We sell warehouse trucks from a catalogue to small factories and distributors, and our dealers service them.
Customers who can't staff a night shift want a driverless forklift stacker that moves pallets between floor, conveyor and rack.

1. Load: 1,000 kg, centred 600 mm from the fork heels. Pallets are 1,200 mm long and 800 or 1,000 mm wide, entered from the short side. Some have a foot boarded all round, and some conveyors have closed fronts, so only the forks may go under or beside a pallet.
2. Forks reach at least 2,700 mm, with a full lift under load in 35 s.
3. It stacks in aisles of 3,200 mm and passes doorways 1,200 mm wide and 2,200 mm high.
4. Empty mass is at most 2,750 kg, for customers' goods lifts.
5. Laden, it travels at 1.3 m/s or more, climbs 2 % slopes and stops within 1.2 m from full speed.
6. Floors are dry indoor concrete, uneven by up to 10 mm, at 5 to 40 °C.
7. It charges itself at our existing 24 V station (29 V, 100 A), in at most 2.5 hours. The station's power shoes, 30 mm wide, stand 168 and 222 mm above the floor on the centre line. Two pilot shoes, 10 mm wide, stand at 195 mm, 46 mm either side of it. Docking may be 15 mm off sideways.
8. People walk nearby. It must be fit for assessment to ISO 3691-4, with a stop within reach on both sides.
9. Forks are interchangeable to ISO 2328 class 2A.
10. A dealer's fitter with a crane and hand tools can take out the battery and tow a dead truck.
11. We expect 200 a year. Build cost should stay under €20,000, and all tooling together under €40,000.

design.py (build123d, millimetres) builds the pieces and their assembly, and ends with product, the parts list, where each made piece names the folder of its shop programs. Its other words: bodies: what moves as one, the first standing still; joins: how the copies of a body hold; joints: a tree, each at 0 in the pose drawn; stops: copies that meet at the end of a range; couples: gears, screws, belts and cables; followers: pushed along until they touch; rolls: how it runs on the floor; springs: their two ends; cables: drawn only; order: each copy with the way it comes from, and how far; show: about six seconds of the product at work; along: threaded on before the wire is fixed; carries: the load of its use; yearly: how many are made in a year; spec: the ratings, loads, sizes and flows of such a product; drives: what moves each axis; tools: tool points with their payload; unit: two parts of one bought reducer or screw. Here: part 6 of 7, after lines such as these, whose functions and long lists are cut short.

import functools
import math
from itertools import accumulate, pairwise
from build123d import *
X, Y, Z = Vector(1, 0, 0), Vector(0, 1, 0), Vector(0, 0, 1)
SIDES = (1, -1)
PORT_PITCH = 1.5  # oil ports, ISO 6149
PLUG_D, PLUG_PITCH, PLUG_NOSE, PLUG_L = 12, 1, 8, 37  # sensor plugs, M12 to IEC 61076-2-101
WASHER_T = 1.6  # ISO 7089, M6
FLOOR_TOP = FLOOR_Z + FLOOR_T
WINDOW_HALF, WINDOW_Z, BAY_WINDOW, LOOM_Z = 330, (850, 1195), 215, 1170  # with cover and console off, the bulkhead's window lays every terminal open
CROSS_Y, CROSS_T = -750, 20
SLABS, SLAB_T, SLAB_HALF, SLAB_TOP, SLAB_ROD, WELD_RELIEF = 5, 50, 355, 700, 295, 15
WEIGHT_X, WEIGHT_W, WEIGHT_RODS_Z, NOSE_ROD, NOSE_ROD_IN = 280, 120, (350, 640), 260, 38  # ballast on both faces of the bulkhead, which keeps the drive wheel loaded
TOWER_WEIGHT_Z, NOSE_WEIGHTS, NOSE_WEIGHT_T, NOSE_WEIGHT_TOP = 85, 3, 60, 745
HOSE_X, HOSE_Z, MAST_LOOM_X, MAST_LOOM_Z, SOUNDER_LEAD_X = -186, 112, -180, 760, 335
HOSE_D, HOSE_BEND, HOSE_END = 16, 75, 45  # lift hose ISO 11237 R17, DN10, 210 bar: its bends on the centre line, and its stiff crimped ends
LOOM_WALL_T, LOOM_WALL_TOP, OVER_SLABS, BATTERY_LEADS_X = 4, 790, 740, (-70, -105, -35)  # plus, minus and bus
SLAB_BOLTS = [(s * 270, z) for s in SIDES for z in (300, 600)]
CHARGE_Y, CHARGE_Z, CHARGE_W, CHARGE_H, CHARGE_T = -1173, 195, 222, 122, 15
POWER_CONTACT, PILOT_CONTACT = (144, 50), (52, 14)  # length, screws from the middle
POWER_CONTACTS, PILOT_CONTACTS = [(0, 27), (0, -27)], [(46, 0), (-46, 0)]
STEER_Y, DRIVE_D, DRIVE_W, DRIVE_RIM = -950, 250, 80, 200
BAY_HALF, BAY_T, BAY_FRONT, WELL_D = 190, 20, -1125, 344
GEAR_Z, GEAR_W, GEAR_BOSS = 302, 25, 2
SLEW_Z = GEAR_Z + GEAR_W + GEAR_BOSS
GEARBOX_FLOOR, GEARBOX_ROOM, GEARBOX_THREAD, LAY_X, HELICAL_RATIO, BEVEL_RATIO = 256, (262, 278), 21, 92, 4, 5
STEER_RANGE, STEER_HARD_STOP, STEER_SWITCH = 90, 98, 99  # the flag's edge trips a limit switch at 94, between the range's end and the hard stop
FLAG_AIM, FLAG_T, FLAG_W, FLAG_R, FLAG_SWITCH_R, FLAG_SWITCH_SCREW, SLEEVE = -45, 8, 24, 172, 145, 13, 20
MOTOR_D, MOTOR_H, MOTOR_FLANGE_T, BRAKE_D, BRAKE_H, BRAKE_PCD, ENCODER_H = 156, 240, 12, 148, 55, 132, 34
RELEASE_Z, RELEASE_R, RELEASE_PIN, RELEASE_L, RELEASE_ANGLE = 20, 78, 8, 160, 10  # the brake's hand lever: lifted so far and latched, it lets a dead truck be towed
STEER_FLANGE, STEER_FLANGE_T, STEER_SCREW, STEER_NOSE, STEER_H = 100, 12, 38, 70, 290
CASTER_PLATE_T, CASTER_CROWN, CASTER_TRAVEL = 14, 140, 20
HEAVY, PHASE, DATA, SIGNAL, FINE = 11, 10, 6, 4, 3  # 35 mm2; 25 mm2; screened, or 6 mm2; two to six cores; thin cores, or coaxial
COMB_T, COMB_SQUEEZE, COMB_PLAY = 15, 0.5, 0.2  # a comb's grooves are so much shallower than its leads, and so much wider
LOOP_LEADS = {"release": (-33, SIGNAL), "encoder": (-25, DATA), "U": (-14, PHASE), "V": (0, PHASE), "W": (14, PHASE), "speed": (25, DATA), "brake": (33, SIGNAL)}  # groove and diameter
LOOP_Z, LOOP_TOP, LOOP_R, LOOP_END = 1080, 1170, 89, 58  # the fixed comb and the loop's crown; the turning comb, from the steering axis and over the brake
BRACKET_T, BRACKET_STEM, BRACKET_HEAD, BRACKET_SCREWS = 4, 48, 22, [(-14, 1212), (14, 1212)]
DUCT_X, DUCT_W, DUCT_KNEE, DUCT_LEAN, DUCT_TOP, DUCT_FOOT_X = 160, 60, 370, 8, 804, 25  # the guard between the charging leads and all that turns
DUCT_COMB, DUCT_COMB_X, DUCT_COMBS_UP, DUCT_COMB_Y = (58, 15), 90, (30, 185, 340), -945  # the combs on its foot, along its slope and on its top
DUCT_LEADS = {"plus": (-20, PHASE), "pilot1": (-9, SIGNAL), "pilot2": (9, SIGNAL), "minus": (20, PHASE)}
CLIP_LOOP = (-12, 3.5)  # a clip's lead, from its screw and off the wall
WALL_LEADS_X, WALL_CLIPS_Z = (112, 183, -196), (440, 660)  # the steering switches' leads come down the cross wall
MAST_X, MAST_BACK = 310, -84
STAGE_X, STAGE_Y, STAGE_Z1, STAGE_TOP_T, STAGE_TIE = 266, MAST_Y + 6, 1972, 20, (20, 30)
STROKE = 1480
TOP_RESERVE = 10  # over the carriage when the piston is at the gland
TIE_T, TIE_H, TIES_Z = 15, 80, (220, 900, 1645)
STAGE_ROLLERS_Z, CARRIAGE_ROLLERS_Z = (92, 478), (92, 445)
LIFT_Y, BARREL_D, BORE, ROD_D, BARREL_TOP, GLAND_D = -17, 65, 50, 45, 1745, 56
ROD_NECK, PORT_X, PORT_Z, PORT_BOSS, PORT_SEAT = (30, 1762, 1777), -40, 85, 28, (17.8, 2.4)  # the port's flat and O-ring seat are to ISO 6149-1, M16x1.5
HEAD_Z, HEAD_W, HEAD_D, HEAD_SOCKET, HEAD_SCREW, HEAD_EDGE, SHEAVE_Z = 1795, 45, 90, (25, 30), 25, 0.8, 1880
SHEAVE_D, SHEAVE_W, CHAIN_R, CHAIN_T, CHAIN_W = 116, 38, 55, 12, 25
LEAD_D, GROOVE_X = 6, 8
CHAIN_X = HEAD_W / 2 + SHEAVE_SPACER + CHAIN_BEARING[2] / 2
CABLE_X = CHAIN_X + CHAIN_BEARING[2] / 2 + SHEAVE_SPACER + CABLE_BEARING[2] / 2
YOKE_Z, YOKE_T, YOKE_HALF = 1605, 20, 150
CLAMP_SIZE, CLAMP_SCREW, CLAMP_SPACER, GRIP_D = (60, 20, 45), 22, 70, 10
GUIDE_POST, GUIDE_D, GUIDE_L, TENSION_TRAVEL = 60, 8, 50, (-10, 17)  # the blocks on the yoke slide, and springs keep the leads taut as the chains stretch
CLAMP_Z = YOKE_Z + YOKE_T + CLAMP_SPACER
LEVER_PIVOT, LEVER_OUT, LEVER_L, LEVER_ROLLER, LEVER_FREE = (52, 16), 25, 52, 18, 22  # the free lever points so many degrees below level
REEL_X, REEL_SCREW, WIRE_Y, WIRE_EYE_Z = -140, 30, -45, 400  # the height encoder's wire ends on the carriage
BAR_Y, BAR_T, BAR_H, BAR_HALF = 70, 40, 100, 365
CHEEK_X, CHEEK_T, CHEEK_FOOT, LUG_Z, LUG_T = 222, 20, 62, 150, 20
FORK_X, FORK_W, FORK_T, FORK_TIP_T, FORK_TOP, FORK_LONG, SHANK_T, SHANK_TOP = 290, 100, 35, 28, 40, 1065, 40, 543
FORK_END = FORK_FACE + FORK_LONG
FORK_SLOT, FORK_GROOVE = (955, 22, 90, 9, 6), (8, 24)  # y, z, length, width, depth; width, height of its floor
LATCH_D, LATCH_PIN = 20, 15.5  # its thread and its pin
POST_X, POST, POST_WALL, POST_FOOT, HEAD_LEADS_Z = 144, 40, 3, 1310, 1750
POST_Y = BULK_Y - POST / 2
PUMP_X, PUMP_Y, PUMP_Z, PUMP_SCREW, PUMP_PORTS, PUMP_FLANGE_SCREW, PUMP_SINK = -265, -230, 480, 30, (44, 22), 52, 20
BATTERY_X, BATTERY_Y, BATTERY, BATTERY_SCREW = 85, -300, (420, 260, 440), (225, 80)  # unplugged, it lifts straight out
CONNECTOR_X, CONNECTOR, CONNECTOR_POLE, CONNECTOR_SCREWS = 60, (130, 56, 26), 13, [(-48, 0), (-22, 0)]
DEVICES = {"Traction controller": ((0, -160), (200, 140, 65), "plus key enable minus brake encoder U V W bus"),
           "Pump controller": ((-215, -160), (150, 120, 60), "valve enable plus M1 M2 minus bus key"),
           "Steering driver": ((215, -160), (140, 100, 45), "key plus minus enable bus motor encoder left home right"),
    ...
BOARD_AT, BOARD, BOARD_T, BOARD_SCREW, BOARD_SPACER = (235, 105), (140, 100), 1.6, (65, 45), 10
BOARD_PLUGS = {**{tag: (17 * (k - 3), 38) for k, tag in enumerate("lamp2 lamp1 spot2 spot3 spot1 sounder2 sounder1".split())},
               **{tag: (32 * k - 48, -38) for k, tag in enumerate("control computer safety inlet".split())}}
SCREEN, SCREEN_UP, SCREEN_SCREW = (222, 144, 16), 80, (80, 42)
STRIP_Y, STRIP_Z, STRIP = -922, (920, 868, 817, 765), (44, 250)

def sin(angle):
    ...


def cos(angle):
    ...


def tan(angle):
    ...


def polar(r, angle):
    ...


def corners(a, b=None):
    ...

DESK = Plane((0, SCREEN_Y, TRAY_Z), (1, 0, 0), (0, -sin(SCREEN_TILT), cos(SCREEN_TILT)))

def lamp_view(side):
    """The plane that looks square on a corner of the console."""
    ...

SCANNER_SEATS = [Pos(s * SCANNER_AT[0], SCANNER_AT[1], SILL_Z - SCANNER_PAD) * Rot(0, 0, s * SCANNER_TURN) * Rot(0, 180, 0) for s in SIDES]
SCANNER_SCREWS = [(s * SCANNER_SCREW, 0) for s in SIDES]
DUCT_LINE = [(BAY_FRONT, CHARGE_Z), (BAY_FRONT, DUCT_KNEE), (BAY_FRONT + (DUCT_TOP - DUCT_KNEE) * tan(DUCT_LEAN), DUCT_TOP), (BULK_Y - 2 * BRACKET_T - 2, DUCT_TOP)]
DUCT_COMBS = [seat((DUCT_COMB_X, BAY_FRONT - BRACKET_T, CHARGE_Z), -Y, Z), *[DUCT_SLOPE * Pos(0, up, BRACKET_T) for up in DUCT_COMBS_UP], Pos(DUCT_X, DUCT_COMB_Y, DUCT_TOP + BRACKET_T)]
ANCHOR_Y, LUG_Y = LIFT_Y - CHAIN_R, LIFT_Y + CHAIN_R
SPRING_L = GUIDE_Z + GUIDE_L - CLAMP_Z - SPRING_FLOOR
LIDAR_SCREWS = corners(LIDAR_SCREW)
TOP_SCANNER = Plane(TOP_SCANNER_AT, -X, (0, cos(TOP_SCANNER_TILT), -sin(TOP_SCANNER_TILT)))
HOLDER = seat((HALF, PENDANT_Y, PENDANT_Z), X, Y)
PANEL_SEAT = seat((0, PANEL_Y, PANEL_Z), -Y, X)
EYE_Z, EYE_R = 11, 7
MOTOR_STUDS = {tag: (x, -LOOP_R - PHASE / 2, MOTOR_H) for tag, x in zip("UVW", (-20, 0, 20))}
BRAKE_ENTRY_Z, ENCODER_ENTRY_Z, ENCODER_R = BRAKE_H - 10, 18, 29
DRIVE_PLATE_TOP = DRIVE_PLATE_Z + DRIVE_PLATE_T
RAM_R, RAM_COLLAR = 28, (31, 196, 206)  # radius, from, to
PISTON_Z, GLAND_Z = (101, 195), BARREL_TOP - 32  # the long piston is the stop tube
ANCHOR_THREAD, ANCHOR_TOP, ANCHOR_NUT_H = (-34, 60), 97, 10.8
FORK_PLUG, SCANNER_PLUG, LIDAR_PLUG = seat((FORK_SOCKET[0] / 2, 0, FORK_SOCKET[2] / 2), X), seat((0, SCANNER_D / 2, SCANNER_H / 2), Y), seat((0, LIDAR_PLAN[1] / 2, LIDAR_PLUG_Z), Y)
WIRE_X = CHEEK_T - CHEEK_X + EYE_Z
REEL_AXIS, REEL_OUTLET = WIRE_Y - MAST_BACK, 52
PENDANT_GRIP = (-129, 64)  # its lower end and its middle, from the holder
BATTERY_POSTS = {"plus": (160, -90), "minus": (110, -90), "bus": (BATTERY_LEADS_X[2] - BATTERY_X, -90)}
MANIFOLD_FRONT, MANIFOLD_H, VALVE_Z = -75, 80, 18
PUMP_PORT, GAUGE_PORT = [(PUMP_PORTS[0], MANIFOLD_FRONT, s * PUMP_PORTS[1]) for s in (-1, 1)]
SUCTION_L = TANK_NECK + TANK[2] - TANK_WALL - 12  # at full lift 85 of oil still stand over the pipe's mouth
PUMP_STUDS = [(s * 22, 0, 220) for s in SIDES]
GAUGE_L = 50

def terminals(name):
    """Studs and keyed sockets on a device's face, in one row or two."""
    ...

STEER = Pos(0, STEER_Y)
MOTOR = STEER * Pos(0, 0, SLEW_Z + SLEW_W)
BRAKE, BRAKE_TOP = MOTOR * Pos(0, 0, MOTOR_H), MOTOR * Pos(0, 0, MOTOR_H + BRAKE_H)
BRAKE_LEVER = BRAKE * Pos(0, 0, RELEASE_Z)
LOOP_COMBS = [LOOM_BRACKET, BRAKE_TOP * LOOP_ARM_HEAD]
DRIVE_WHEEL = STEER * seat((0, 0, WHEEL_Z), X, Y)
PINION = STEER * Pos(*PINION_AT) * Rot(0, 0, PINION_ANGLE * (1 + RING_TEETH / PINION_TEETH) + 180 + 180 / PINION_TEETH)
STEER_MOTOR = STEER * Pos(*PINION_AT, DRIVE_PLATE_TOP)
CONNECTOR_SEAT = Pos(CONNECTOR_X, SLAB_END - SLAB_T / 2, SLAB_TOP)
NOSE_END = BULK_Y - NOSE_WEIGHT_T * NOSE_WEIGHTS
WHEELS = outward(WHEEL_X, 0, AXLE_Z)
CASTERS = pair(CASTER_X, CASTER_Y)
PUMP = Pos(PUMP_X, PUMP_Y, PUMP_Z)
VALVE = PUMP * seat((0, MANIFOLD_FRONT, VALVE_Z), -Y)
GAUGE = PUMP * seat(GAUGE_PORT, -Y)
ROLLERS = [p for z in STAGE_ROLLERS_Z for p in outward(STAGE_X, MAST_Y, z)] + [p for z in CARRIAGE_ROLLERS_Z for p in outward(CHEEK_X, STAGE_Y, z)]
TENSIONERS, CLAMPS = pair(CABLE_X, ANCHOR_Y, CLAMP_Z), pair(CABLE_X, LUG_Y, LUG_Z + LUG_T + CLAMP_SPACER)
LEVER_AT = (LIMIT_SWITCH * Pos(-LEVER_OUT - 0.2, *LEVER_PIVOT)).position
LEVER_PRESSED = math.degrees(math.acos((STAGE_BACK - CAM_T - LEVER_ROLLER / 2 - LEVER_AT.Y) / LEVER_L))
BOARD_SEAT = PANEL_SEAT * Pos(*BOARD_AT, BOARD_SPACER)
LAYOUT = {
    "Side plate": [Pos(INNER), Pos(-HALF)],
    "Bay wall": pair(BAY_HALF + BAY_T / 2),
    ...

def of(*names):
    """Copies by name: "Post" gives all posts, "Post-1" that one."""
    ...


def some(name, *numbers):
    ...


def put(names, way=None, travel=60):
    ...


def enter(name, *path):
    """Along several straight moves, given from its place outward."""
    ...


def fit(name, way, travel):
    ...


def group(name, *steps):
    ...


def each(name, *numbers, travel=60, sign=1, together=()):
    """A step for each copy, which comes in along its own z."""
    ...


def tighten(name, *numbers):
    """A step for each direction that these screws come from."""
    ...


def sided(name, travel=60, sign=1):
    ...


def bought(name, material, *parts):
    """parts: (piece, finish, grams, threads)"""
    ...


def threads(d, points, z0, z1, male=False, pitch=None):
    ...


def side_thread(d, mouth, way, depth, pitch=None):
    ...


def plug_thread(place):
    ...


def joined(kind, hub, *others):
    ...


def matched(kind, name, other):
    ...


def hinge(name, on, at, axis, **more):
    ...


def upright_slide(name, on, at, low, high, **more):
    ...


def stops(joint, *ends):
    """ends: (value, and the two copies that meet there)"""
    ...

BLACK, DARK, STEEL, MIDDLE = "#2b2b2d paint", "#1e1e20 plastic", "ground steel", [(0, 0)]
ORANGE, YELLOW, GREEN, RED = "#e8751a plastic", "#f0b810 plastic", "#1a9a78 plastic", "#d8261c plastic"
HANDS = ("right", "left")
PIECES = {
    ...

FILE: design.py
    # Between its two ball seats and fully out, the cylinder buckles at 56 kN, twice what the relief valve allows
    **bought("single-acting hydraulic cylinder 50/45 x 1480, chromed rod with wiper and stop tube, 180 bar", "steel", ("Cylinder gland", "zinc steel", 700, threads(GLAND_D, MIDDLE, GLAND_Z, GLAND_Z - 30, True)),
             ("Cylinder barrel", BLACK, 18000, threads(GLAND_D, MIDDLE, GLAND_Z, GLAND_Z - 34) + side_thread(16, (PORT_X + PORT_SEAT[1], 0, PORT_Z), X, 18 - PORT_SEAT[1], PORT_PITCH)),
             ("Cylinder rod", "chrome", 21300)),
    **bought("hose burst valve M16x1.5 with its O-ring, ISO 6149-2, 25 l/min", "steel", ("Burst valve", "zinc steel", 90, threads(16, MIDDLE, 0, -14, True, PORT_PITCH))),
    **bought("leaf chain anchor M12 for BL446", "steel", ("Chain anchor", "zinc steel", 210, threads(12, MIDDLE, *ANCHOR_THREAD, True))),
    **bought("fork latch plunger M20, pin 15.5", "steel", ("Fork latch", "blackened steel", 115, threads(LATCH_D, MIDDLE, 0, -18, True))),
    # The relief valve opens with 1,170 kg on the forks, where 1,700 would tip the truck; the pressure sensor stops the pump at 1,100
    **bought("gear pump 9 l/min on its manifold, with relief valve 140 bar and check valve", "aluminium",
             ("Pump manifold", "aluminium", 5500, side_thread(20, (0, MANIFOLD_FRONT, VALVE_Z), Y, 32, PORT_PITCH) + side_thread(14, GAUGE_PORT, Y, 14, PORT_PITCH))),
    **bought("two-channel pressure sensor 250 bar, M14x1.5 with its O-ring, 24 V", "stainless steel", ("Pressure sensor", "stainless steel", 80, threads(14, MIDDLE, 0, -11, True, PORT_PITCH))),
    **bought("DC pump motor 24 V 3 kW", "steel", ("Pump motor", "#8d9094 paint", 11000)),
    **bought("oil tank 7 l with O-ring and breather cap, holding 5 l", "steel", ("Oil tank", "#e8e4d8 paint", 6950, threads(8, corners(PUMP_FLANGE_SCREW), 0, -12))),
    **bought("proportional lowering valve, normally shut, 10 l/min, with hand release, M20x1.5 cartridge, 24 V 20 W", "steel", ("Lowering valve", DARK, 350, threads(20, MIDDLE, 0, -28, True, PORT_PITCH))),
    **bought("lithium iron phosphate battery 24 V 200 Ah with management board, thermistors and protection", "steel", ("Battery", "#3a4a66 paint", 65000)),
    **bought("keyed two-pole battery connector 24 V 320 A, socket and latching plug", "pc", ("Battery socket", RED, 150), ("Battery plug", RED, 150)),
    **bought("traction motor controller 24 V 350 A with brake output, key input, isolated enable, CAN", "aluminium", ("Traction controller", "aluminium", 2200)),
    **bought("pump motor controller 24 V 250 A with valve output, key input, isolated enable, CAN", "aluminium", ("Pump controller", "aluminium", 1400)),
    **bought("servo driver 24 V 60 A with key input, isolated enable, CAN", "aluminium", ("Steering driver", "aluminium", 700)),
    **bought("slow fuse 250 A in its holder", "pa6", ("Main fuse", DARK, 120)),
    **{k: v for name, amps in (("Control", 15), ("Steering", 40), ("Charge", 125)) for k, v in bought(f"bolt-in fuse {amps} A in its holder", "pa6", (f"{name} fuse", DARK, 40)).items()},
    **bought("contactor 24 V 250 A with 12 W coil and mirror contact, IEC 60947-4-1", "pa6", ("Main contactor", DARK, 660), ("Second contactor", DARK, 660)),
    **bought("contactor 24 V 250 A with 12 W coil", "pa6", ("Charge contactor", DARK, 640)),
    **bought("wire-wound resistor 6.8 ohm 50 W in a metal case", "aluminium", ("Precharge resistor", "aluminium", 35)),
    **bought("two-channel safety relay 24 V 6 A, 2 NO and 1 NC force-guided, IEC 61810-3, with a varistor across its load", "pa6", ("Brake relay", YELLOW, 120)),
    **bought("insulated bus bar 400 A, 6 studs", "copper", ("Minus bar", "copper", 400)),
    **bought("isolated converter 24 V to 24 V 200 W, fused", "aluminium", ("Converter", "aluminium", 450)),
    **bought("vehicle computer 24 V 30 W with Ethernet, CAN and Wi-Fi", "aluminium", ("Computer", "#303236 paint", 1800)),
    **bought("two-channel safety controller with speed, position and contactor monitor, 24 V 8 W", "pa6", ("Safety controller", YELLOW, 600)),
    **bought("navigation lidar 360 degrees, 24 V 10 W, Ethernet", "aluminium", ("Lidar", GREEN, 350, threads(5, LIDAR_SCREWS, 0, 12) + plug_thread(LIDAR_PLUG)), ("Lidar housing", "#77797c paint", 300), ("Lidar head", RED, 100), ("Lidar window", "clear", 20), ("Lidar cap", "#77797c paint", 30)),
    **bought("safety laser scanner 275 degrees, 24 V 4 W", "aluminium", ("Scanner", YELLOW, 480, threads(5, SCANNER_SCREWS, 0, 12) + plug_thread(SCANNER_PLUG)), ("Scanner window", DARK, 120), ("Scanner display", "#c8c8cc plastic", 5)),
    **bought("LED warning spot lamp 24 V 6 W on its bracket", "aluminium", ("Spot lamp", "#58595c paint", 230), ("Spot lens", "clear", 20)),
    **bought("rod aerial 2.4 and 5 GHz on its foot", "abs", ("Aerial", "#77797c plastic", 50)),

    **bought("LED lamp module 24 V 2 W, 12 mm", "pc", ("Lamp module", "#f4f4f4 plastic", 8)),
    **bought("emergency stop button 22 mm, 42 mm head, twist release, 2 NC", "pa6", ("Stop button", "#8a9a20 plastic", 42, threads(22, MIDDLE, 0, -13, True)), ("Stop head", RED, 14)),
    **bought("push button 22 mm, 24 V, 1 NO", "steel", ("Start button", "chrome", 40, threads(22, MIDDLE, 0, -14, True))),
    **bought("key switch 22 mm, 24 V, with key", "steel", ("Key switch", "chrome", 55, threads(22, MIDDLE, 0, -14, True))),
    **bought("panel data socket 22 mm", "pa6", ("Service socket", "#77797c plastic", 20, threads(22, MIDDLE, 0, -14, True))),
    **bought("touch screen 7 inch, 24 V 7 W, Ethernet", "abs", ("Screen", "#55565a plastic", 520, threads(4, corners(*SCREEN_SCREW), 0, 10)), ("Screen glass", "#7c7e84 plastic", 60)),
    **bought("hand pendant 24 V with stop button and magnet pad of 120 N", "abs", ("Pendant", YELLOW, 420), ("Pendant keypad", DARK, 60), ("Pendant stop", RED, 15)),
    **bought("warning sounder 24 V 3 W", "abs", ("Sounder", DARK, 150)),
    **bought("roller lever safety limit switch 24 V, 2 NO + 2 NC", "pa6", ("Limit switch", "#17756c plastic", 140), ("Switch lever", "#17756c plastic", 20)),
    **bought("two-channel draw-wire safety encoder 3.2 m, 24 V", "aluminium", ("Height encoder", "aluminium", 550)),
    **bought("depth camera 24 V 5 W, Ethernet", "aluminium", ("Camera", "#303236 paint", 140)),
    **bought("photoelectric sensor 24 V, 300 mm", "abs", ("Tip sensor", DARK, 20)),
    **bought("photoelectric sensor 24 V, 100 mm, background suppressed", "abs", ("Load sensor", DARK, 20)),
    **bought("inductive proximity switch 24 V, flat, 4 mm", "pa6", ("Steering switch", YELLOW, 20)),
    **bought("rubber safety edge 28 mm with switch strip and end caps, 24 V", "rubber", ("Safety edge", "#48484b rubber", 1300)),
}
PIECES["Cross wall"]["threads"] = [t for x, z in SLAB_BOLTS for t in side_thread(20, (x, 0, z), Y, CROSS_T)]

BODIES = {
    "chassis": of("Floor"),
    "steering": of("Slewing inner ring", "Ring gear", "Gearbox", "Gearbox screw", "Traction motor", "Motor screw", "Brake", "Brake screw", "Encoder", "Encoder screw", "Steering flag", "Flag screw", *some("Steering sleeve", 1, 2),
                   "Loop arm", "Loop arm screw", "Loop comb-2", *some("Loop comb sleeve", 3, 4), *some("Loop comb screw", 3, 4)),
    "brake release": of("Brake lever"),
    "traction": of("Gearbox output", "Drive hub", "Drive tyre", "Wheel screw"),
    "layshaft": of("Gearbox layshaft"),
    "rotor": of("Gearbox input", "Traction rotor", "Brake disc", "Encoder hub", "Collar screw", *some("Key", 2, 3)),
    "pinion": of("Steering shaft", "Key-1", "Pinion", "Pinion washer", "Pinion screw"),
    "inner mast": of("Inner upright right", "Inner upright left", "Stage top", "Stage tie", "Tie screw", "Cylinder rod", "Crosshead", "Crosshead screw", "Keeper screw", "Ball washer-2", "Ball seat-2", "Switch cam", "Sheave guard", "Sheave axle", "Sheave spacer", "Chain bearing inner",
                     "Cable bearing inner", "End washer", "Sheave screw", *some("Roller stud", 1, 2, 3, 4), *some("Roller guide", 1, 2, 3, 4)),
    "carriage": of("Roller cheek", "Upper bar", "Lower bar", "Chain lug", "Wire eye", "Fork", "Fork latch", "Tip sensor", "Tip screw", "Fork socket", "Socket screw", *some("Sensor plug", 4, 5), "Camera", "Camera screw",
                   "Sensor plate", "Sensor plate screw", "Load sensor", "Load sensor screw",
                   "Backrest", "Backrest rung", "Backrest bar", "Backrest washer", "Backrest screw", *some("Roller stud", 5, 6, 7, 8), *some("Roller guide", 5, 6, 7, 8), *some("Chain anchor", 3, 4), *some("Anchor nut", 3, 4, 7, 8, 11, 12),
                   "Cable clamp", "Clamp spacer", "Clamp washer", "Clamp screw", *some("Lead grip", 5, 6, 7, 8)),
    "switch lever": of("Switch lever"),
    **{f"roller {k + 1}": [name] for k, name in enumerate(of("Roller"))},
}
JOINTS = [
    hinge("steering", "chassis", STEER.position + Z * SLEW_Z, Z, range=[-STEER_RANGE, STEER_RANGE]),
    hinge("traction", "steering", DRIVE_WHEEL.position, -X),
    hinge("layshaft", "steering", (LAY_X, STEER_Y, GEARBOX_FLOOR), Z),
    hinge("rotor", "steering", MOTOR.position, Z),
    hinge("brake release", "steering", BRAKE_LEVER.position, -Y, range=[0, RELEASE_ANGLE], holds_by=of("Brake lever", "Brake")),
    hinge("pinion", "chassis", PINION.position + Z * GEAR_Z, Z),
    upright_slide("inner mast", "chassis", (0, LIFT_Y, BARREL_TOP), 0, STROKE),
    upright_slide("carriage", "inner mast", (0, STAGE_Y, CARRIAGE_ROLLERS_Z[0]), 0, STROKE + TOP_RESERVE),
    hinge("switch lever", "chassis", LEVER_AT, X, range=[-15, round(LEVER_PRESSED - LEVER_FREE)]),
    *[hinge(f"roller {k + 1}", "inner mast" if k < 4 else "carriage", place.position, X) for k, place in enumerate(ROLLERS)],
]
STOPS = [*stops("inner mast", (0, "Inner upright right-1", "Mast foot-1"), (STROKE, "Cylinder rod-1", "Cylinder gland-1")),
         *stops("carriage", (0, "Roller cheek-1", "Stage tie-1"), (STROKE + TOP_RESERVE, "Roller cheek-1", "Stage top-1"))]
SPRINGS = []
for k, hand in enumerate(HANDS, 1):
    BODIES |= {f"load wheel {hand}": [f"Wheel hub-{k}", f"Load tyre-{k}", f"Wheel cap-{k}", *some("Wheel bearing outer", 2 * k - 1, 2 * k), *some("Cap screw", 3 * k - 2, 3 * k - 1, 3 * k)],
               f"caster ram {hand}": [f"Caster ram-{k}"], f"caster {hand}": [f"Caster fork-{k}"], f"caster wheel {hand}": [f"Caster wheel-{k}"],
               f"tensioner {hand}": [f"Tension block-{k}", *some("Lead grip", 2 * k - 1, 2 * k)],
               f"chain sheave {hand}": [f"Chain sheave-{k}", f"Chain bearing outer-{k}"], f"cable sheave {hand}": [f"Cable sheave-{k}", f"Cable bearing outer-{k}"]}
    JOINTS += [hinge(f"load wheel {hand}", "chassis", WHEELS[k - 1].position, X), upright_slide(f"tensioner {hand}", "chassis", TENSIONERS[k - 1].position, *TENSION_TRAVEL, holds_by="load"),
               upright_slide(f"caster ram {hand}", "chassis", CASTERS[k - 1].position + Z * RAM_COLLAR[1], 0, CASTER_TRAVEL, holds_by="load"), hinge(f"caster {hand}", f"caster ram {hand}", CASTERS[k - 1].position + Z * CASTER_CROWN, Z),
               hinge(f"caster wheel {hand}", f"caster {hand}", LAYOUT["Caster wheel"][k - 1].position, X),
               hinge(f"chain sheave {hand}", "inner mast", LAYOUT["Chain sheave"][k - 1].position, X), hinge(f"cable sheave {hand}", "inner mast", LAYOUT["Cable sheave"][k - 1].position, X)]
    STOPS += [*stops(f"caster ram {hand}", *[(at, f"Caster ram-{k}", f"Caster plate-{k}") for at in (0, CASTER_TRAVEL)]),
              *stops(f"tensioner {hand}", *[(at, f"Tension block-{k}", f"{name}-{2 * k}") for at, name in zip(TENSION_TRAVEL, ("Guide post", "Guide screw"))])]
    SPRINGS += [{"copy": f"Tension spring-{n}", "from": [f"tensioner {hand}", tuple(foot := LAYOUT["Tension spring"][n - 1].position)], "to": ["chassis", tuple(foot + Z * SPRING_L)]} for n in (2 * k - 1, 2 * k)]

# Welds are MAG: fillets, but for the butt seams of the skirt, the foot web's front and the trunnions' inner ends, which are dressed flush.
JOINS = [
    *joined("weld", "Floor", "Side plate", "Bulkhead", "Cross wall", "Foot wall", "Bay wall", "Skirt right", "Skirt left", "Skirt middle", "Sill wall", "Scanner recess"),
    *[j for plate in of("Side plate") for j in joined("weld", plate, "Bulkhead", "Cross wall", "Foot wall", "Tower wall")],
    *joined("weld", "Cross wall", "Bay wall", "Loom wall"), *joined("weld", "Bulkhead", "Cover tab", "Console arm", "Caster shelf"), *joined("weld", "Skirt middle", "Charging pad"),
    *[j for name in ("Trunnion seat", "Skirt spacer", "Sill top", "Fender", "Ear boss") for j in matched("weld", name, "Side plate")],
    *[j for name in ("Sill wall", "Scanner wing", "Scanner flank") for j in matched("weld", name, "Sill top")],
    *matched("weld", "Caster shelf", "Bay wall"), *matched("weld", "Sill wall", "Fender"), *matched("weld", "Side box", "Box plate"),
    *[j for k, hand in enumerate(HANDS, 1) for j in joined("weld", f"Outer upright {hand}", "Lower tie", "Middle tie", f"Tie pad-{k}", "Mast foot", f"Cap plate-{k}", f"Trunnion pad-{k}")],
    *matched("weld", "Trunnion", "Trunnion pad"), *joined("weld", "Middle tie", "Trunnion pad"), *joined("weld", "Inner upright left", "Switch cam"), *matched("press", "Dowel", "Bay wall"),
    *joined("weld", "Foot web", "Mast foot", "Lower tie"), *joined("weld", "Cap bar", "Cap plate"), *joined("weld", "Upper tie", "Tie pad", "Yoke"), *joined("weld", "Stage top", "Inner upright right", "Inner upright left"),
    *[j for k, hand in enumerate(HANDS, 1) for j in joined("weld", f"Inner upright {hand}-1", *some("Roller stud", k, k + 2)) + joined("weld", f"Roller cheek-{k}", *some("Roller stud", k + 4, k + 6))],
    *joined("weld", "Lower bar", "Roller cheek", "Chain lug"), *joined("weld", "Upper bar", "Roller cheek"),
    *joined("weld", "Backrest", "Backrest rung", "Backrest bar"), *joined("weld", "Backrest rung", "Backrest bar"),
    *joined("weld", "Gantry beam", "Post"), *joined("weld", "Bridge", "Post", "Hanger"),
    *matched("glue", "Load tyre", "Wheel hub"), *joined("glue", "Drive hub", "Drive tyre"),  # a tyre maker casts each tread onto its blasted and primed rim
    *[[name, f"Wheel hub-{k // 2 + 1}", "press"] for k, name in enumerate(of("Wheel bearing outer"))],
    *matched("snap", "Circlip", "Stub axle"),
    *matched("press", "Chain bearing outer", "Chain sheave"), *matched("press", "Cable bearing outer", "Cable sheave"),
    *joined("press", "Traction rotor", "Gearbox input"),  # a light k6 fit that only centres, pressed on the bench with the shaft's top end on the anvil: the key takes the torque
    *joined("press", "Foot wall", *some("Wall bush", 1, 2), *some("Side bush", 3, 4)), *joined("press", "Floor", "Side bush-5"),
    *matched("press", "Side bush", "Side plate"), *[j for name in ("Thin bush", "Spot bush", "Post plug") for j in matched("press", name, "Post")],
    *joined("press", "Loom wall", *some("Wall bush", 3, 4), *of("Thin bush")[2:]), *joined("press", "Side plate-1", "Slot bush"),
    *[j for k, name in enumerate(of("Tension block", "Cable clamp"), 1) for j in joined("press", name, *some("Lead grip", 2 * k - 1, 2 * k))],
    *joined("glue", "Console", "Console block", "Lamp module", "Lamp reflector right", "Lamp reflector left", "Lamp lens right", "Lamp lens left"),
    *joined("magnet", "Pendant holder", "Pendant"),
    *joined("glue", "Bumper carrier", "Safety edge"),  # the edge also has a gripping foot, which is not drawn
]


def wheel_steps(k):
    way, near, far = X * SIDES[k - 1], 2 * k - 1, 2 * k
    bearing = lambda n: [f"Wheel bearing inner-{n}", f"Wheel bearing outer-{n}"]
    return [group(f"wheel {k}", put(f"Wheel hub-{k}"), put(f"Load tyre-{k}", way, 90), put(bearing(near), -way), put(f"Wheel spacer-{k}", way, 70), put(bearing(far), way)),
            fit(f"wheel {k}", way, 90), put(f"Circlip-{k}", way, 20), put(f"Wheel cap-{k}", way, 20)]


def sheave_steps(k):
    way, steps = X * SIDES[k - 1], []
    for kind, sleeve in (("Chain", k), ("Cable", k + 2)):
        steps += [put(f"Sheave spacer-{sleeve}", way, 96 if kind == "Chain" else 45), group(f"{kind} sheave {k}", put(f"{kind} sheave-{k}"), put([f"{kind} bearing inner-{k}", f"{kind} bearing outer-{k}"], way)), fit(f"{kind} sheave {k}", way, 76)]
    return [*steps, put(f"End washer-{k}", way, 20), put(f"Sheave guard-{k}", way, 120)]


def roller_steps(*numbers):
    return [*each("Roller stud", *numbers, travel=20), *each("Roller", *numbers, travel=30, together=["Roller guide"])]


def grip_steps(name, k):
    return [group(f"clamp {k}", put(name), put(some("Lead grip", 2 * k - 1, 2 * k), -Z, 25)), fit(f"clamp {k}", Z, 60)]


def scanner_steps(k):
    return [put([f"{name}-{k}" for name in ("Scanner", "Scanner window", "Scanner display")]), *each("Sensor plug", k, travel=12)]


ORDER = [
    put("Floor"), put("Cross wall", Z), put("Bay wall", Z), put("Foot wall", Z), *sided("Side plate"), put("Bulkhead", Z, 400), put("Loom wall", Z, 700), put("Tower wall", Z, 600), put("Trunnion seat", Z), put("Caster shelf", -Y, 200),
    put("Cover tab", -Y), put("Console arm", -Y), *sided("Skirt spacer"), *sided("Ear boss"), put("Skirt right", X), put("Skirt left", -X), put("Skirt middle", -Y), put("Charging pad", -Y), *sided("Scanner recess"),
    *sided("Fender"), *sided("Sill wall"), *sided("Sill top", 200), put("Scanner wing", -Y), *sided("Scanner flank"),
    put("Dowel", Z, 25), *each("Wall bush", travel=20), *each("Side bush", travel=30), *each("Thin bush", 3, 4, 5, 6, 7, travel=20), put("Slot bush", -X, 25), *each("Lead clip", 1, travel=20), *tighten("Clip screw", 1),
    put("Rating plate", X, 20), *tighten("Plate screw"), *each("Stub axle"), *tighten("Axle screw"), *wheel_steps(1), *wheel_steps(2), *tighten("Cap screw"),
    *[put([f"Caster plate-{k}", f"Caster ram-{k}", f"Caster fork-{k}", f"Caster wheel-{k}"], -Z, 200) for k in (1, 2)], *tighten("Caster screw"),
    group("drive unit",
          put("Drive plate"), put(["Slewing outer ring", "Slewing inner ring"], -Z), *tighten("Slewing screw"), put("Ring gear", -Z),
          put(["Gearbox", "Gearbox layshaft", "Gearbox output"], -Z), *tighten("Gearbox screw"),
          group("drive wheel", put("Drive hub"), put("Drive tyre", X, 90)), fit("drive wheel", -X, 170), *tighten("Wheel screw"),
          group("motor", put(["Traction motor", "Traction rotor"]), put(some("Key", 2, 3), X, 10), put("Gearbox input", -Z, 35)), fit("motor", Z, 130), *tighten("Motor screw"),
          put("Steering sleeve", Z, 30), put("Steering switch", Z, 20), *tighten("Steering switch screw"), *tighten("Stop screw"), put("Steering flag", polar(1, FLAG_AIM) + (0,), 120), *tighten("Flag screw"),
          put(["Brake", "Brake disc", "Brake lever"], Z, 90), *tighten("Brake screw"), put(["Encoder", "Encoder hub"], Z), *tighten("Encoder screw"), put("Collar screw", -Y, 10),
          put("Loop arm", Z), *tighten("Loop arm screw"),
          put(["Steering motor", "Steering shaft"], Z, 100), *tighten("Steering screw"), put("Key-1", PINION.x_axis.direction, 10), put("Pinion", -Z), put("Pinion washer", -Z, 10), *tighten("Pinion screw")),
    enter("@drive unit", Z * 385, Y * -450), put("Drive plate washer", Z, 10), *tighten("Drive plate screw"), *each("Lead clip", *range(2, 12), travel=10), *tighten("Clip screw", *range(2, 12)),
    put("Tower weight", Z, 1300), *[enter(some("Nose weight", k, k + 1), Z * 70, Y * -300) for k in range(1, 2 * NOSE_WEIGHTS, 2)], put("Nose rod", -Y, NOSE_ROD),
    put(some("Slab washer", 5, 6, 7, 8), -Y, 40), put(some("Slab nut", 5, 6, 7, 8), -Y, 40), put("Loom bracket", -Y), *tighten("Bracket screw"), put("Loop comb", -Y, 20),
    *each("Loop comb sleeve", travel=25), *tighten("Loop comb screw"),
    group("lead guard", put("Lead guard"), *each("Guard comb", travel=20), *each("Guard comb sleeve", travel=20), *tighten("Guard comb screw")),
    enter("@lead guard", Z * 240, Y * -300), put("Guard washer", -Y, 10), *tighten("Guard screw"),
    *[enter(name, Y * SLAB_T * (SLABS - k), Z * 800) for k, name in enumerate(of("Counterweight"))], put("Slab rod", Y, 700), *[enter(some(name, 1, 2, 3, 4), Y * 40, Z * 600) for name in ("Slab washer", "Slab nut")],
    group("mast",
          put("Mast foot"), put(["Outer upright right", "Outer upright left"], Z), put(["Lower tie", "Middle tie", "Tie pad"], -Y), put("Upper tie", -Y), put("Foot web", -Y), put("Yoke", Y), *sided("Cap plate"), put("Cap bar", -Y),
          *[step for k, s in enumerate(SIDES, 1) for step in (group(f"trunnion {k}", put(f"Trunnion pad-{k}"), *each("Trunnion", k)), fit(f"trunnion {k}", X * s, 60))],
          *each("Plug washer"), *tighten("Plug screw"), put("Height encoder", Y), *tighten("Reel screw"),
          put(some("Anchor nut", 5, 6), Z), put(some("Chain anchor", 1, 2), Z, 90), put(some("Anchor nut", 1, 2), -Z), put(some("Anchor nut", 9, 10), -Z),
          put("Guide post", Z, 20), *grip_steps("Tension block-1", 1), *grip_steps("Tension block-2", 2), put("Tension spring", Z), put("Guide screw", Z, 70),
          put("Ball washer-1", Z, 20), put("Ball seat-1", Z, 20), enter(["Cylinder barrel-1", "Cylinder gland-1", "Cylinder rod-1"], Z * 35, Y * 150), put("Ball seat-2", Z), put("Ball washer-2", Z),
          put("Yoke cap", Y), *tighten("Yoke screw"), enter("Burst valve", X * -20, Y * 150),
          group("inner mast",
                put("Stage top"), put(["Inner upright right", "Inner upright left"], -Z), put("Switch cam", -Y), *roller_steps(1, 2, 3, 4),
                group("crosshead", put("Crosshead"), put("Sheave axle", X, 150), *sheave_steps(1), *sheave_steps(2), *tighten("Sheave screw")), fit("crosshead", -Z, 60), *tighten("Crosshead screw"),
                group("carriage",
                      put("Lower bar"), put("Roller cheek", -Y), put("Upper bar", Y), put("Chain lug", -Y), *roller_steps(5, 6, 7, 8), put("Wire eye", X, 20),
                      put(some("Anchor nut", 7, 8), Z), put(some("Chain anchor", 3, 4), Z, 90), put(some("Anchor nut", 3, 4), -Z), put(some("Anchor nut", 11, 12), -Z),
                      put("Clamp spacer", Z), *grip_steps("Cable clamp-1", 3), *grip_steps("Cable clamp-2", 4), put("Clamp washer", Z, 10), *tighten("Clamp screw"), put("Camera", Z), *tighten("Camera screw"),
                      put("Fork socket", Z), enter("Socket screw", Z * 40, Y * 80), put("Sensor plate", Y), *tighten("Sensor plate screw"), put("Load sensor", Y), *tighten("Load sensor screw")),
                fit("carriage", -Z, 450)),
          fit("inner mast", Z, 1960), *tighten("Keeper screw"), put("Stage tie", Y, 25), *tighten("Tie screw"),
          put("Switch arm", -Y), *tighten("Arm screw"), put(["Limit switch", "Switch lever"], -Y), *tighten("Switch screw"),
          *[step for k, hand in enumerate(HANDS, 1) for step in (group(f"fork {hand}", put(f"Fork-{k}"), put(f"Tip sensor-{k}", -Z), *tighten("Tip screw", 2 * k - 1, 2 * k)), fit(f"fork {hand}", X * SIDES[k - 1], 140))],
          put("Fork latch", Z, 70), *each("Sensor plug", 4, 5, travel=12), group("backrest", put("Backrest"), put("Backrest rung", Y), put("Backrest bar", Y)), fit("backrest", Z, 200), *each("Backrest washer", travel=10), *tighten("Backrest screw")),
    put(some("Trunnion block", 1, 2), Z), fit("mast", Z, 900), put(some("Trunnion block", 3, 4), Z), enter("Slot plate", Y * -40, Z * 700), enter("Mast bolt", Y * -60, Z * 700),
    *[enter(some(name, k, k + 1), Z * 640, Y * -100) for name, k in (("Thick shim", 1), ("Thin shim", 1), ("Thick shim", 3))], *tighten("Trunnion screw"),
    group("power unit", put("Pump manifold"), put("Pump motor", Z), put("Oil tank", -Z, SUCTION_L + 10), *tighten("Flange screw")),
    enter("@power unit", Y * -20, Z * 800), enter("Pump screw-1", Y * -182, X * 200, Z * 500), enter("Pump screw-2", Y * -182, X * -20, Z * 500),
    enter("Lowering valve", Y * -50, Z * 500), enter("Pressure sensor", Y * -30, Z * 500),
    put(["Battery socket", "Battery plug"], Z), *tighten("Connector screw"), put("Battery", Z, 800), *tighten("Battery screw"),
    group("electrics", put("Electrical plate"), put(list(DEVICES), -Y), *tighten("Device screw"), put("Board spacer", -Y, 20), put("Distribution board", -Y, 20), *tighten("Board screw"), put("Standoff", Y, 20), *tighten("Standoff screw")),
    fit("electrics", Z, 600), *tighten("Tower screw"),
    group("side panel", put("Side panel right"), put("Switch strip", X), put(["Start button", "Service socket", "Key switch"], X), put(some("Panel nut", 1, 2, 3, 4), -X, 45)),
    fit("side panel", -Y, 60), put("Side panel left", -Y), *tighten("Side panel screw"),
    group("charging plate", put("Charging plate"), put(["Power contact", "Pilot contact"], -Y, 20), put("Contact sleeve", Y, 12), put("Contact washer", Y, 10), *tighten("Contact screw")),
    fit("charging plate", -Y, 40), put("Charging washer", -Y, 12), *tighten("Charging screw"),
    *[step for k in (1, 2) for step in (group(f"scanner {k}", *scanner_steps(k), put(f"Scanner shim-{k}", Z, 20)), fit(f"scanner {k}", -SCANNER_SEATS[k - 1].y_axis.direction, 160))], *tighten("Scanner screw"),
    group("bumper", put("Bumper carrier"), put("Safety edge", -Y, 760)), fit("bumper", -Z, 60), *tighten("Bumper screw"),
    *[step for k in (1, 2) for step in (group(f"box {k}", put(f"Box plate-{k}"), *each("Side box", k), put(f"Sounder-{k}", -Z, 110)), fit(f"box {k}", X * SIDES[k - 1], 60))], *tighten("Box screw"),
    group("gantry",
          put("Gantry beam"), *sided("Post"), put("Bridge", Z), put("Hanger", -Z), *each("Thin bush", 1, 2, travel=20), put("Post plug", -Z, 20), *each("Spot bush", travel=10), put("Lidar base", Z), put("Level spacer", Z),
          group("lidar", put("Lidar table"), put(["Lidar", "Lidar housing", "Lidar head", "Lidar window", "Lidar cap"], Z), *tighten("Lidar screw"), *each("Sensor plug", 6, travel=12)), fit("lidar", Z, 40),
          put(some("Level nut", 1, 2), X, 30), put(some("Level nut", 3, 4), -X, 30), *tighten("Level screw"),
          group("top scanner", *scanner_steps(3), put("Cradle", -TOP_SCANNER.z_dir), *tighten("Cradle screw")), fit("top scanner", -Z, 120), *tighten("Hanger screw"),
          *each("Spot lamp", together=["Spot lens"]), *tighten("Spot screw"), *each("Aerial"), *tighten("Aerial screw"), put("Gantry apron", -Y), *tighten("Apron screw")),
    fit("gantry", Z, 100), *tighten("Gantry screw"),
    group("console", put("Console"), put("Console block", -Z), *each("Stop button", together=["Stop head"]), *each("Panel nut", 5, 6, travel=50), put(["Screen", "Screen glass"], DESK.z_dir), *tighten("Screen screw"),
          *[put(f"Lamp reflector {hand}", lamp_view(s).z_dir * s, 20) for hand, s in zip(HANDS, SIDES)], *each("Lamp module", travel=30),
          *[put(f"Lamp lens {hand}", lamp_view(s).z_dir * s, 20) for hand, s in zip(HANDS, SIDES)]),
    fit("console", -Y, 300), enter("Console screw", Z * -260, Y * -300),
    put("Tower lid", Z), *tighten("Lid screw"), enter("Battery hood", Z * 30, Y * 4, Z * 620), *tighten("Hood screw"),
    put("Pendant holder", X), *tighten("Holder screw"), put(["Pendant", "Pendant keypad", "Pendant stop"], X),
    put("Cover", (0, -cos(9), sin(9)), 400), *each("Cover washer", travel=20), *tighten("Cover screw"),
]

# ---------------------------------------------------------------- Cables, chains and hose

BEND = 4  # radius of a bend, in diameters
PLUS, MINUS, MOTOR_LEAD, GREY = "red rubber", "black rubber", "orange rubber", "#55585c rubber"
LANE_Y, LANE_STEP = -772, 6  # in the tower, leads cross in lanes in front of the electrical plate
TERMINALS = {f"{name}.{tag}": (PANEL_SEAT * Pos(at) * Pos(p) * Pos(0, 0, 8)).position for name, (at, size, tags) in DEVICES.items() for tag, p in zip(tags.split(), terminals(name))}
TERMINALS |= {f"Board.{tag}": (BOARD_SEAT * Pos(*p, BOARD_T)).position for tag, p in BOARD_PLUGS.items()}


def route(body, d, points, radius=None):
    """Places and directions along a line of points, with its corners rounded."""
    points = [Vector(p) for p in points]
    legs = [b - a for a, b in pairwise(points)]
    room = [leg.length if k in (0, len(legs) - 1) else leg.length / 2 for k, leg in enumerate(legs)]
    nodes = [(points[0], legs[0])]
    for k, (before, after) in enumerate(pairwise(legs)):
        cut = min((radius or BEND * d) * tan(before.get_angle(after) / 2), *room[k:k + 2])
        nodes += [(points[k + 1] - before.normalized() * cut, before), (points[k + 1] + after.normalized() * cut, after)]
    nodes += [(points[-1], legs[-1])]
    return [[body, tuple(p), tuple(way.normalized())] for k, (p, way) in enumerate(nodes) if k == 0 or (p - nodes[k - 1][0]).length > 0.2]


def cable(d, finish, *routes):
    return {"d": d, "finish": finish, "through": [node for nodes in routes for node in nodes]}


def lead(d, finish, end, lane, way, *beyond):
    """From a terminal out to its lane, across to the (x, z) that way begins with, and on along way."""
    start, y, (x, z) = TERMINALS[end], LANE_Y - LANE_STEP * lane, way[0]
    square = [(x, y, start.Z)] if min(abs(x - start.X), abs(z - start.Z)) > 2 * BEND * d else []
    return cable(d, finish, route("chassis", d, [start, (start.X, y, start.Z), *square, (x, y, z), *way[1:]]), *beyond)


def jumper(d, finish, end, lane, other):
    far = TERMINALS[other]
    return lead(d, finish, end, lane, [(far.X, far.Z), far])


def local(place, *points):
    return [(place * Pos(p)).position for p in points]


def over_sheave(x):
    return [["inner mast", (x, LIFT_Y - CHAIN_R * cos(a), SHEAVE_Z + CHAIN_R * sin(a)), (0, sin(a), cos(a))] for a in range(0, 181, 45)]


def chain(x):
    """One side of a BL446 leaf chain (44 kN, loaded with 6), from the yoke over its sheave to the carriage."""
    return cable(CHAIN_T, "#6a6c70 paint", [["chassis", (x, ANCHOR_Y, YOKE_Z + ANCHOR_TOP), (0, 0, 1)]], over_sheave(x), [["carriage", (x, LUG_Y, LUG_Z + ANCHOR_TOP), (0, 0, -1)]])


def to_battery(post):
    x, y = BATTERY_POSTS[post]
    x, y = BATTERY_X + x, BATTERY_Y + y
    return [(x, OVER_SLABS), (x, y, OVER_SLABS), (x, y, FLOOR_TOP + BATTERY[2] + 14)]


def pole(side, rise):
    return (CONNECTOR_SEAT * Pos(side * CONNECTOR[0] / 2, rise * CONNECTOR_POLE, CONNECTOR[2] / 2)).position


def to_socket(x, rise):
    end = pole(-1, rise)
    return [(x, OVER_SLABS), (x, -690, OVER_SLABS), (x, -620, end.Z), (x, end.Y, end.Z), end]


def from_battery(post, rise):
    (x, y, z), end = to_battery(post)[-1], pole(1, rise)
    return route("chassis", HEAVY, [(x, y, z), (x, y, end.Z), (x, end.Y, end.Z), end])


def to_steering_switch(k, *turns):
    """In clips down the cross wall, and flat on the drive plate by turns (x, y) about the steering axis."""
    x, wall, plate = WALL_LEADS_X[k], CROSS_Y - CLIP_LOOP[1], DRIVE_PLATE_TOP + CLIP_LOOP[1]
    return [(x, LOOM_WALL_TOP), (x, wall, SLAB_TOP + 20), (x, wall, plate), *[(u, STEER_Y + v, plate) for u, v in turns], *local(LAYOUT["Steering switch"][k], (0, 46, CLIP_LOOP[1]), (0, 13, CLIP_LOOP[1]))]


def charging_lead(tag, finish, end, lane, contact, screw):
    """From comb to comb on the lead guard, wide round its upper bend, and from its foot to a contact's right screw."""
    groove, d = DUCT_LEADS[tag]
    off, edge = (d - COMB_SQUEEZE) / 2, COMB_T / 2
    x, y, z, top = DUCT_X + groove, BAY_FRONT - BRACKET_T - off, CHARGE_Z - groove, DUCT_TOP + BRACKET_T + off
    lug = Vector(contact[0] + screw, CHARGE_Y + WASHER_T + 6.5, CHARGE_Z + contact[1])
    bend = [(x, DUCT_COMB_Y - 20, top), (x, DUCT_LINE[2][0] - 20, top + 12), *local(DUCT_COMBS[-2], (groove, 20, off))]
    down = [(x, DUCT_COMB_Y - edge, top), *bend, (x, y, DUCT_KNEE), (x, y, z), (DUCT_COMB_X + edge, y, z)]
    turns = [(lug.X, y, z)] if lug.X > DUCT_FOOT_X else [(DUCT_COMB_X - 25, y, z), (DUCT_FOOT_X, y - 16, z), (lug.X, y - 16, lug.Z)]
    return lead(d, finish, end, lane, [(x, top), (x, DUCT_COMB_Y + edge, top)], route("chassis", PHASE, down), route("chassis", d, [(DUCT_COMB_X - edge, y, z), *turns, lug]))


def to_post(side, x, y):
    """Through the bulkhead's window and the console, and up inside a post of the gantry."""
    return [(side * POST_X + x, LOOM_Z + y), (side * POST_X + x, POST_Y + y, LOOM_Z + y)]


def to_head(side, x, y):
    return [*to_post(side, x, y), (side * POST_X + x, POST_Y + y, HEAD_LEADS_Z), (side * 70, POST_Y + y, HEAD_LEADS_Z)]


def to_mast(k):
    """Over the slabs and through the foot wall, as one of the six leads of the mast's loom."""
    x, z = polar(10, 60 * k)
    return [(MAST_LOOM_X + x, MAST_LOOM_Z + z), (MAST_LOOM_X + x, MAST_BACK - 12, MAST_LOOM_Z + z)]


def to_pump(x, z):
    """Over the slabs to the power unit."""
    return [(PUMP_X + x, MAST_LOOM_Z + z), (PUMP_X + x, -425, MAST_LOOM_Z + z)]


def to_plug(k):
    """The last points of a lead that ends in a sensor plug."""
    return local(LAYOUT["Sensor plug"][k - 1], (0, 0, PLUG_L + 24), (0, 0, PLUG_L))


def to_scanner(k):
    """Over the nose weights, down in front of them, and round the castor."""
    side, (*_, end) = SIDES[k - 1], to_plug(k)
    return [(side * 205, 785), (side * 205, -1000, 785), (side * 240, NOSE_END - 15, 785), (side * 240, NOSE_END - 15, end.Z), (side * 330, -1055, end.Z), *to_plug(k)]


def carriage_lead(end, lane, k, side, groove, way):
    """In a slack loop to its tensioner, over its sheave, and through its clamp on the carriage."""
    x, (mouth, behind), loop = side * CABLE_X + groove * GROOVE_X, to_mast(k), MAST_LOOM_Z - 100 - 8 * lane
    fixed = [mouth, behind, (*behind[:2], loop), (x, ANCHOR_Y, loop), (x, ANCHOR_Y, YOKE_Z)]
    gripped = route(f"tensioner {HANDS[side < 0]}", LEAD_D, [(x, ANCHOR_Y, CLAMP_Z - 2), (x, ANCHOR_Y, CLAMP_Z + CLAMP_SIZE[2])])
    return lead(LEAD_D, MINUS, end, lane, fixed, gripped, over_sheave(x), route("carriage", LEAD_D, [(x, LUG_Y, CLAMPS[0].position.Z + CLAMP_SIZE[2]), (x, LUG_Y, LUG_Z + 42), *way]))


def fork_lead(k):
    """The fork's own lead: from its plug round the roller cheek, and along the groove under the blade, in which it is potted."""
    x, z, (out, plug) = SIDES[k - 1] * FORK_X, FORK_GROOVE[1] - SIGNAL / 2 - 0.3, to_plug(k + 3)
    return cable(SIGNAL, MINUS, route("carriage", SIGNAL, [plug, out, (x, BAR_Y - 14, out.Z + 10), (x, BAR_Y - 14, z), (x, FORK_END + 14, z)]))


def loop_lead(tag, finish, end, lane=None):
    """Up through the fixed comb, in a free loop over its crown, and down through the turning comb to the drive unit."""
    x, d = LOOP_LEADS[tag]
    (fixed,), (turning,) = [local(place, (x, 0, (d - COMB_SQUEEZE) / 2)) for place in LOOP_COMBS]
    if tag in MOTOR_STUDS:
        stud, = local(MOTOR, MOTOR_STUDS[tag])
        last = [turning - Z * 30, stud + Z * 40, stud]
    else:
        r, z = (ENCODER_R, BRAKE_H + ENCODER_ENTRY_Z) if d == DATA else (BRAKE_D / 2, BRAKE_ENTRY_Z)
        outside = Vector(x, turning.Y - STEER_Y)
        last = local(BRAKE, outside + Z * z, outside.normalized() * r + Z * z)
    crown = [["chassis", (x, (fixed.Y + turning.Y) / 2, LOOP_TOP), (0, -1, 0)]]
    held, start, rise = route("steering", d, [turning + Z * COMB_T / 2, *last]), TERMINALS[end], LOOP_Z - 120
    if lane is None:
        return cable(d, finish, route("chassis", d, [start, start - Y * 30, (x, fixed.Y + 60, start.Z), (x, fixed.Y, start.Z), fixed + Z * COMB_T]), crown, held)
    return lead(d, finish, end, lane, [(x, rise), (x, fixed.Y, rise), fixed + Z * COMB_T], crown, held)


PENDANT_FOOT, = local(HOLDER, (0, *PENDANT_GRIP))
PENDANT_COIL = [["chassis", tuple(PENDANT_FOOT + Vector(*polar(10, a), a / 30 - 90)), tuple(Vector(-sin(a), cos(a), 0.19).normalized())] for a in range(0, 1801, 90)]
CLIPPED, = local(LAYOUT["Lead clip"][0], (0, *CLIP_LOOP))
BEHIND_TIES = MAST_BACK - TIE_T - 6
STEER_TOP, = local(STEER_MOTOR, (0, 0, STEER_H))
HOSE_START, = local(PUMP, Vector(PUMP_PORT) - Y * 22)
HOSE_TURN = HOSE_START - Y * (HOSE_END + HOSE_BEND)
KEY_FEED_Z = STRIP_Z[-1] - 6  # the key switch's second terminal

# Supply rails
#   Traction rail: battery, 24 V, 250 A through the battery connector, the main fuse and two contactors in series (35 mm2) to the traction controller (125 A rated, 350 A peak in its phases) and the pump controller (170 A under full load), and by the steering fuse (40 A, 6 mm2) to the steering driver; all return by the minus bar. The chassis carries no current.
#   Key rail: from the control fuse through the key switch to the converter's key terminal, and on to the three drivers' logic (0.5 A each), which stays alive when the contactors are open.
#   Charging rail: the two long contacts, 29 V, 100 A (25 mm2) by the charge fuse (125 A), dead until the pilot contacts tell the computer that it is docked and the charge contactor closes. All four leads are clamped on the lead guard.
#   Control rail: control fuse (15 A) and converter, switched on by the key, isolated 24 V, 8 A, to the distribution board, which fuses it for the computer, the safety controller and the lamps. Sensors take it from what reads them, and the coils of the contactors and the brake relay from the safety controller.
# Motors, brake and encoders
#   Traction motor: traction controller, three 25 mm2 phases. Its brake (1.7 A): traction controller, through the brake relay. The switch of its hand release: safety controller. Its encoder: a lead to the traction controller and one to the safety controller.
#   These seven are torsion cables, and make one loop of 620 between a fixed and a turning comb; at full lock it twists 145 degrees a metre, and its ends come no further apart.
#   Steering motor, its absolute encoder, its home switch and both limit switches: steering driver, a lead each. The encoder's second output: safety controller.
#   Pump motor: pump controller, two 35 mm2 leads. Lowering valve: pump controller.
#   Load sensor: computer. Battery: computer, CAN. One CAN line runs from the computer through the three drivers.
# Sensors and lamps
#   Lidar, camera, screen and service sockets: computer, Ethernet. Aerials: computer, coaxial.
#   Three scanners, safety edge, fork tip sensors (by a plug on the carriage), limit switch, height encoder, pressure sensor, start button and pendant: safety controller, which passes their values on to the computer.
#   Corner lamps, spot lamps and sounders: switched outputs of the distribution board.
# Heat
#   Some 200 W on average: air comes in at the wheels' wells and leaves by the slots of hood and tower; 3.5 m2 of steel wall alone shed it at 7 K.
# Stop circuit
#   Both stop buttons and the pendant's open both channels of the safety controller. Each channel drops one contactor, one of the brake relay's two contacts in series, and the three enable lines:
#   the brake closes whatever the traction controller does, the pump stops and the valve shuts.
#   It starts only if the mirror contacts of both contactors and of the brake relay say that they are open, and the brake's hand release is at rest.
#   The main contactor closes first, on 3.8 A through the precharge resistor across the second; that one closes a second later, when the drivers' links are within 1 V of the battery.
#   It does the same on overspeed, chooses the scanners' fields by speed and steering angle, and allows
#     drive end first, forks under 300: 2 m/s empty and 1.5 laden, from which the brake stops the truck within 1 m;
#     forks first, or unless both limit switch and height encoder say that they are under 300: 0.3 m/s, and a stop within 0.1 m.
#   It stops the pump at 1,100 kg and 20 before the stroke's end. It shuts the lowering valve when the forks stand still or the pressure falls under the empty carriage's, so that the chains don't go slack.
CABLES = [
    *[chain(s * CHAIN_X + t * (CHAIN_W - CHAIN_T) / 2) for s in SIDES for t in SIDES],
    cable(1, "steel", [["chassis", (WIRE_X, WIRE_Y, TIES_Z[0] + REEL_OUTLET), (0, 0, 1)], ["carriage", (WIRE_X, WIRE_Y, WIRE_EYE_Z - EYE_R - 2), (0, 0, 1)]]),  # the height encoder's wire
    cable(HOSE_D, MINUS, route("chassis", HOSE_D, [HOSE_START, HOSE_TURN, (HOSE_X, HOSE_TURN.Y, HOSE_Z + 75), (HOSE_X, LIFT_Y, PORT_Z), (PORT_X - 26, LIFT_Y, PORT_Z)], HOSE_BEND)),  # lift hose
    lead(HEAVY, PLUS, "Main fuse.in", 14, to_socket(BATTERY_LEADS_X[0], -1)),
    lead(HEAVY, MINUS, "Minus bar.battery", 12, to_socket(BATTERY_LEADS_X[1], 1)),
    cable(HEAVY, PLUS, from_battery("plus", -1)),
    cable(HEAVY, MINUS, from_battery("minus", 1)),
    lead(DATA, GREY, "Computer.battery", 3, to_battery("bus")),
    jumper(HEAVY, PLUS, "Main fuse.out", 7, "Main contactor.in"),
    jumper(HEAVY, PLUS, "Main contactor.out", 6, "Second contactor.in"),
    jumper(SIGNAL, PLUS, "Second contactor.in", 2, "Precharge resistor.in"),
    jumper(SIGNAL, PLUS, "Second contactor.out", 2, "Precharge resistor.out"),
    jumper(HEAVY, PLUS, "Second contactor.out", 8, "Traction controller.plus"),
    jumper(HEAVY, PLUS, "Second contactor.out", 10, "Pump controller.plus"),
    jumper(DATA, PLUS, "Second contactor.out", 4, "Steering fuse.in"),
    jumper(DATA, PLUS, "Steering fuse.out", 5, "Steering driver.plus"),
    jumper(HEAVY, MINUS, "Minus bar.traction", 6, "Traction controller.minus"),
    jumper(HEAVY, MINUS, "Minus bar.pump", 12, "Pump controller.minus"),
    jumper(DATA, MINUS, "Minus bar.steering", 1, "Steering driver.minus"),
    jumper(PHASE, PLUS, "Charge contactor.out", 6, "Charge fuse.in"),
    jumper(PHASE, PLUS, "Charge fuse.out", 12, "Main fuse.out"),
    charging_lead("plus", PLUS, "Charge contactor.in", 10, POWER_CONTACTS[0], POWER_CONTACT[1]),
    charging_lead("minus", MINUS, "Minus bar.charge", 8, POWER_CONTACTS[1], POWER_CONTACT[1]),
    charging_lead("pilot1", GREY, "Computer.pilot", 5, PILOT_CONTACTS[0], PILOT_CONTACT[1]),
    charging_lead("pilot2", GREY, "Computer.pilot", 6, PILOT_CONTACTS[1], PILOT_CONTACT[1]),
    jumper(SIGNAL, PLUS, "Main fuse.out", 1, "Control fuse.in"),
    jumper(SIGNAL, PLUS, "Control fuse.out", 2, "Converter.plus"),
    jumper(SIGNAL, MINUS, "Converter.minus", 0, "Minus bar.converter"),
    jumper(DATA, GREY, "Converter.out", 0, "Board.inlet"),
    jumper(SIGNAL, GREY, "Board.computer", 1, "Computer.supply"),
    jumper(SIGNAL, GREY, "Board.safety", 0, "Safety controller.supply"),
    jumper(SIGNAL, GREY, "Board.control", 2, "Computer.board"),
    jumper(SIGNAL, GREY, "Computer.safety", 0, "Safety controller.computer"),
    jumper(SIGNAL, GREY, "Computer.drives", 1, "Pump controller.bus"),
    jumper(SIGNAL, GREY, "Pump controller.bus", 0, "Traction controller.bus"),
    jumper(SIGNAL, GREY, "Traction controller.bus", 2, "Steering driver.bus"),
    jumper(SIGNAL, PLUS, "Converter.key", 0, "Steering driver.key"),
    jumper(SIGNAL, PLUS, "Steering driver.key", 0, "Traction controller.key"),
    jumper(SIGNAL, PLUS, "Traction controller.key", 0, "Pump controller.key"),
    jumper(SIGNAL, GREY, "Safety controller.main", 3, "Main contactor.coil"),
    jumper(SIGNAL, GREY, "Safety controller.mirror1", 3, "Main contactor.mirror"),
    jumper(SIGNAL, GREY, "Safety controller.second", 3, "Second contactor.coil"),
    jumper(SIGNAL, GREY, "Safety controller.mirror2", 3, "Second contactor.mirror"),
    jumper(SIGNAL, GREY, "Safety controller.brake", 3, "Brake relay.coil"),
    jumper(SIGNAL, GREY, "Safety controller.mirror3", 3, "Brake relay.mirror"),
    jumper(SIGNAL, GREY, "Traction controller.brake", 3, "Brake relay.in"),
    jumper(SIGNAL, GREY, "Safety controller.charge", 2, "Charge contactor.coil"),
    jumper(SIGNAL, GREY, "Safety controller.traction", 1, "Traction controller.enable"),
    jumper(SIGNAL, GREY, "Safety controller.pump", 4, "Pump controller.enable"),
    jumper(SIGNAL, GREY, "Safety controller.steering", 3, "Steering driver.enable"),
    *[loop_lead(tag, MOTOR_LEAD, f"Traction controller.{tag}") for tag in MOTOR_STUDS],
    loop_lead("encoder", GREY, "Traction controller.encoder"),
    loop_lead("speed", GREY, "Safety controller.speed", 9),
    loop_lead("brake", GREY, "Brake relay.out", 9),
    loop_lead("release", GREY, "Safety controller.release", 9),
    lead(8, MOTOR_LEAD, "Steering driver.motor", 5, [(STEER_TOP.X + 14, 770), (STEER_TOP.X + 14, STEER_TOP.Y, 700), STEER_TOP + X * 14]),
    lead(DATA, GREY, "Steering driver.encoder", 7, [(STEER_TOP.X - 14, 782), (STEER_TOP.X - 14, STEER_TOP.Y, 700), STEER_TOP - X * 14]),
    lead(DATA, GREY, "Safety controller.angle", 11, [(STEER_TOP.X, 794), (STEER_TOP.X, STEER_TOP.Y - 18, 700), STEER_TOP - Y * 18]),
    *[lead(HEAVY, colour, f"Pump controller.{tag}", lane, [*to_pump(x, 6), *local(PUMP * Pos(stud), (0, -110, MANIFOLD_H / 2 + 55), Z * (MANIFOLD_H / 2 + 55), Z * (MANIFOLD_H / 2 + 10))])
      for colour, tag, lane, x, stud in ((PLUS, "M2", 9, 7, PUMP_STUDS[0]), (MINUS, "M1", 7, -7, PUMP_STUDS[1]))],
    lead(SIGNAL, GREY, "Pump controller.valve", 2, [*to_pump(-5, -8), *local(VALVE, (0, 0, 120), (0, 0, 40))]),
    lead(SIGNAL, GREY, "Safety controller.pressure", 4, [*to_pump(5, -8), *local(GAUGE, (0, 0, 120), (0, 0, GAUGE_L))]),
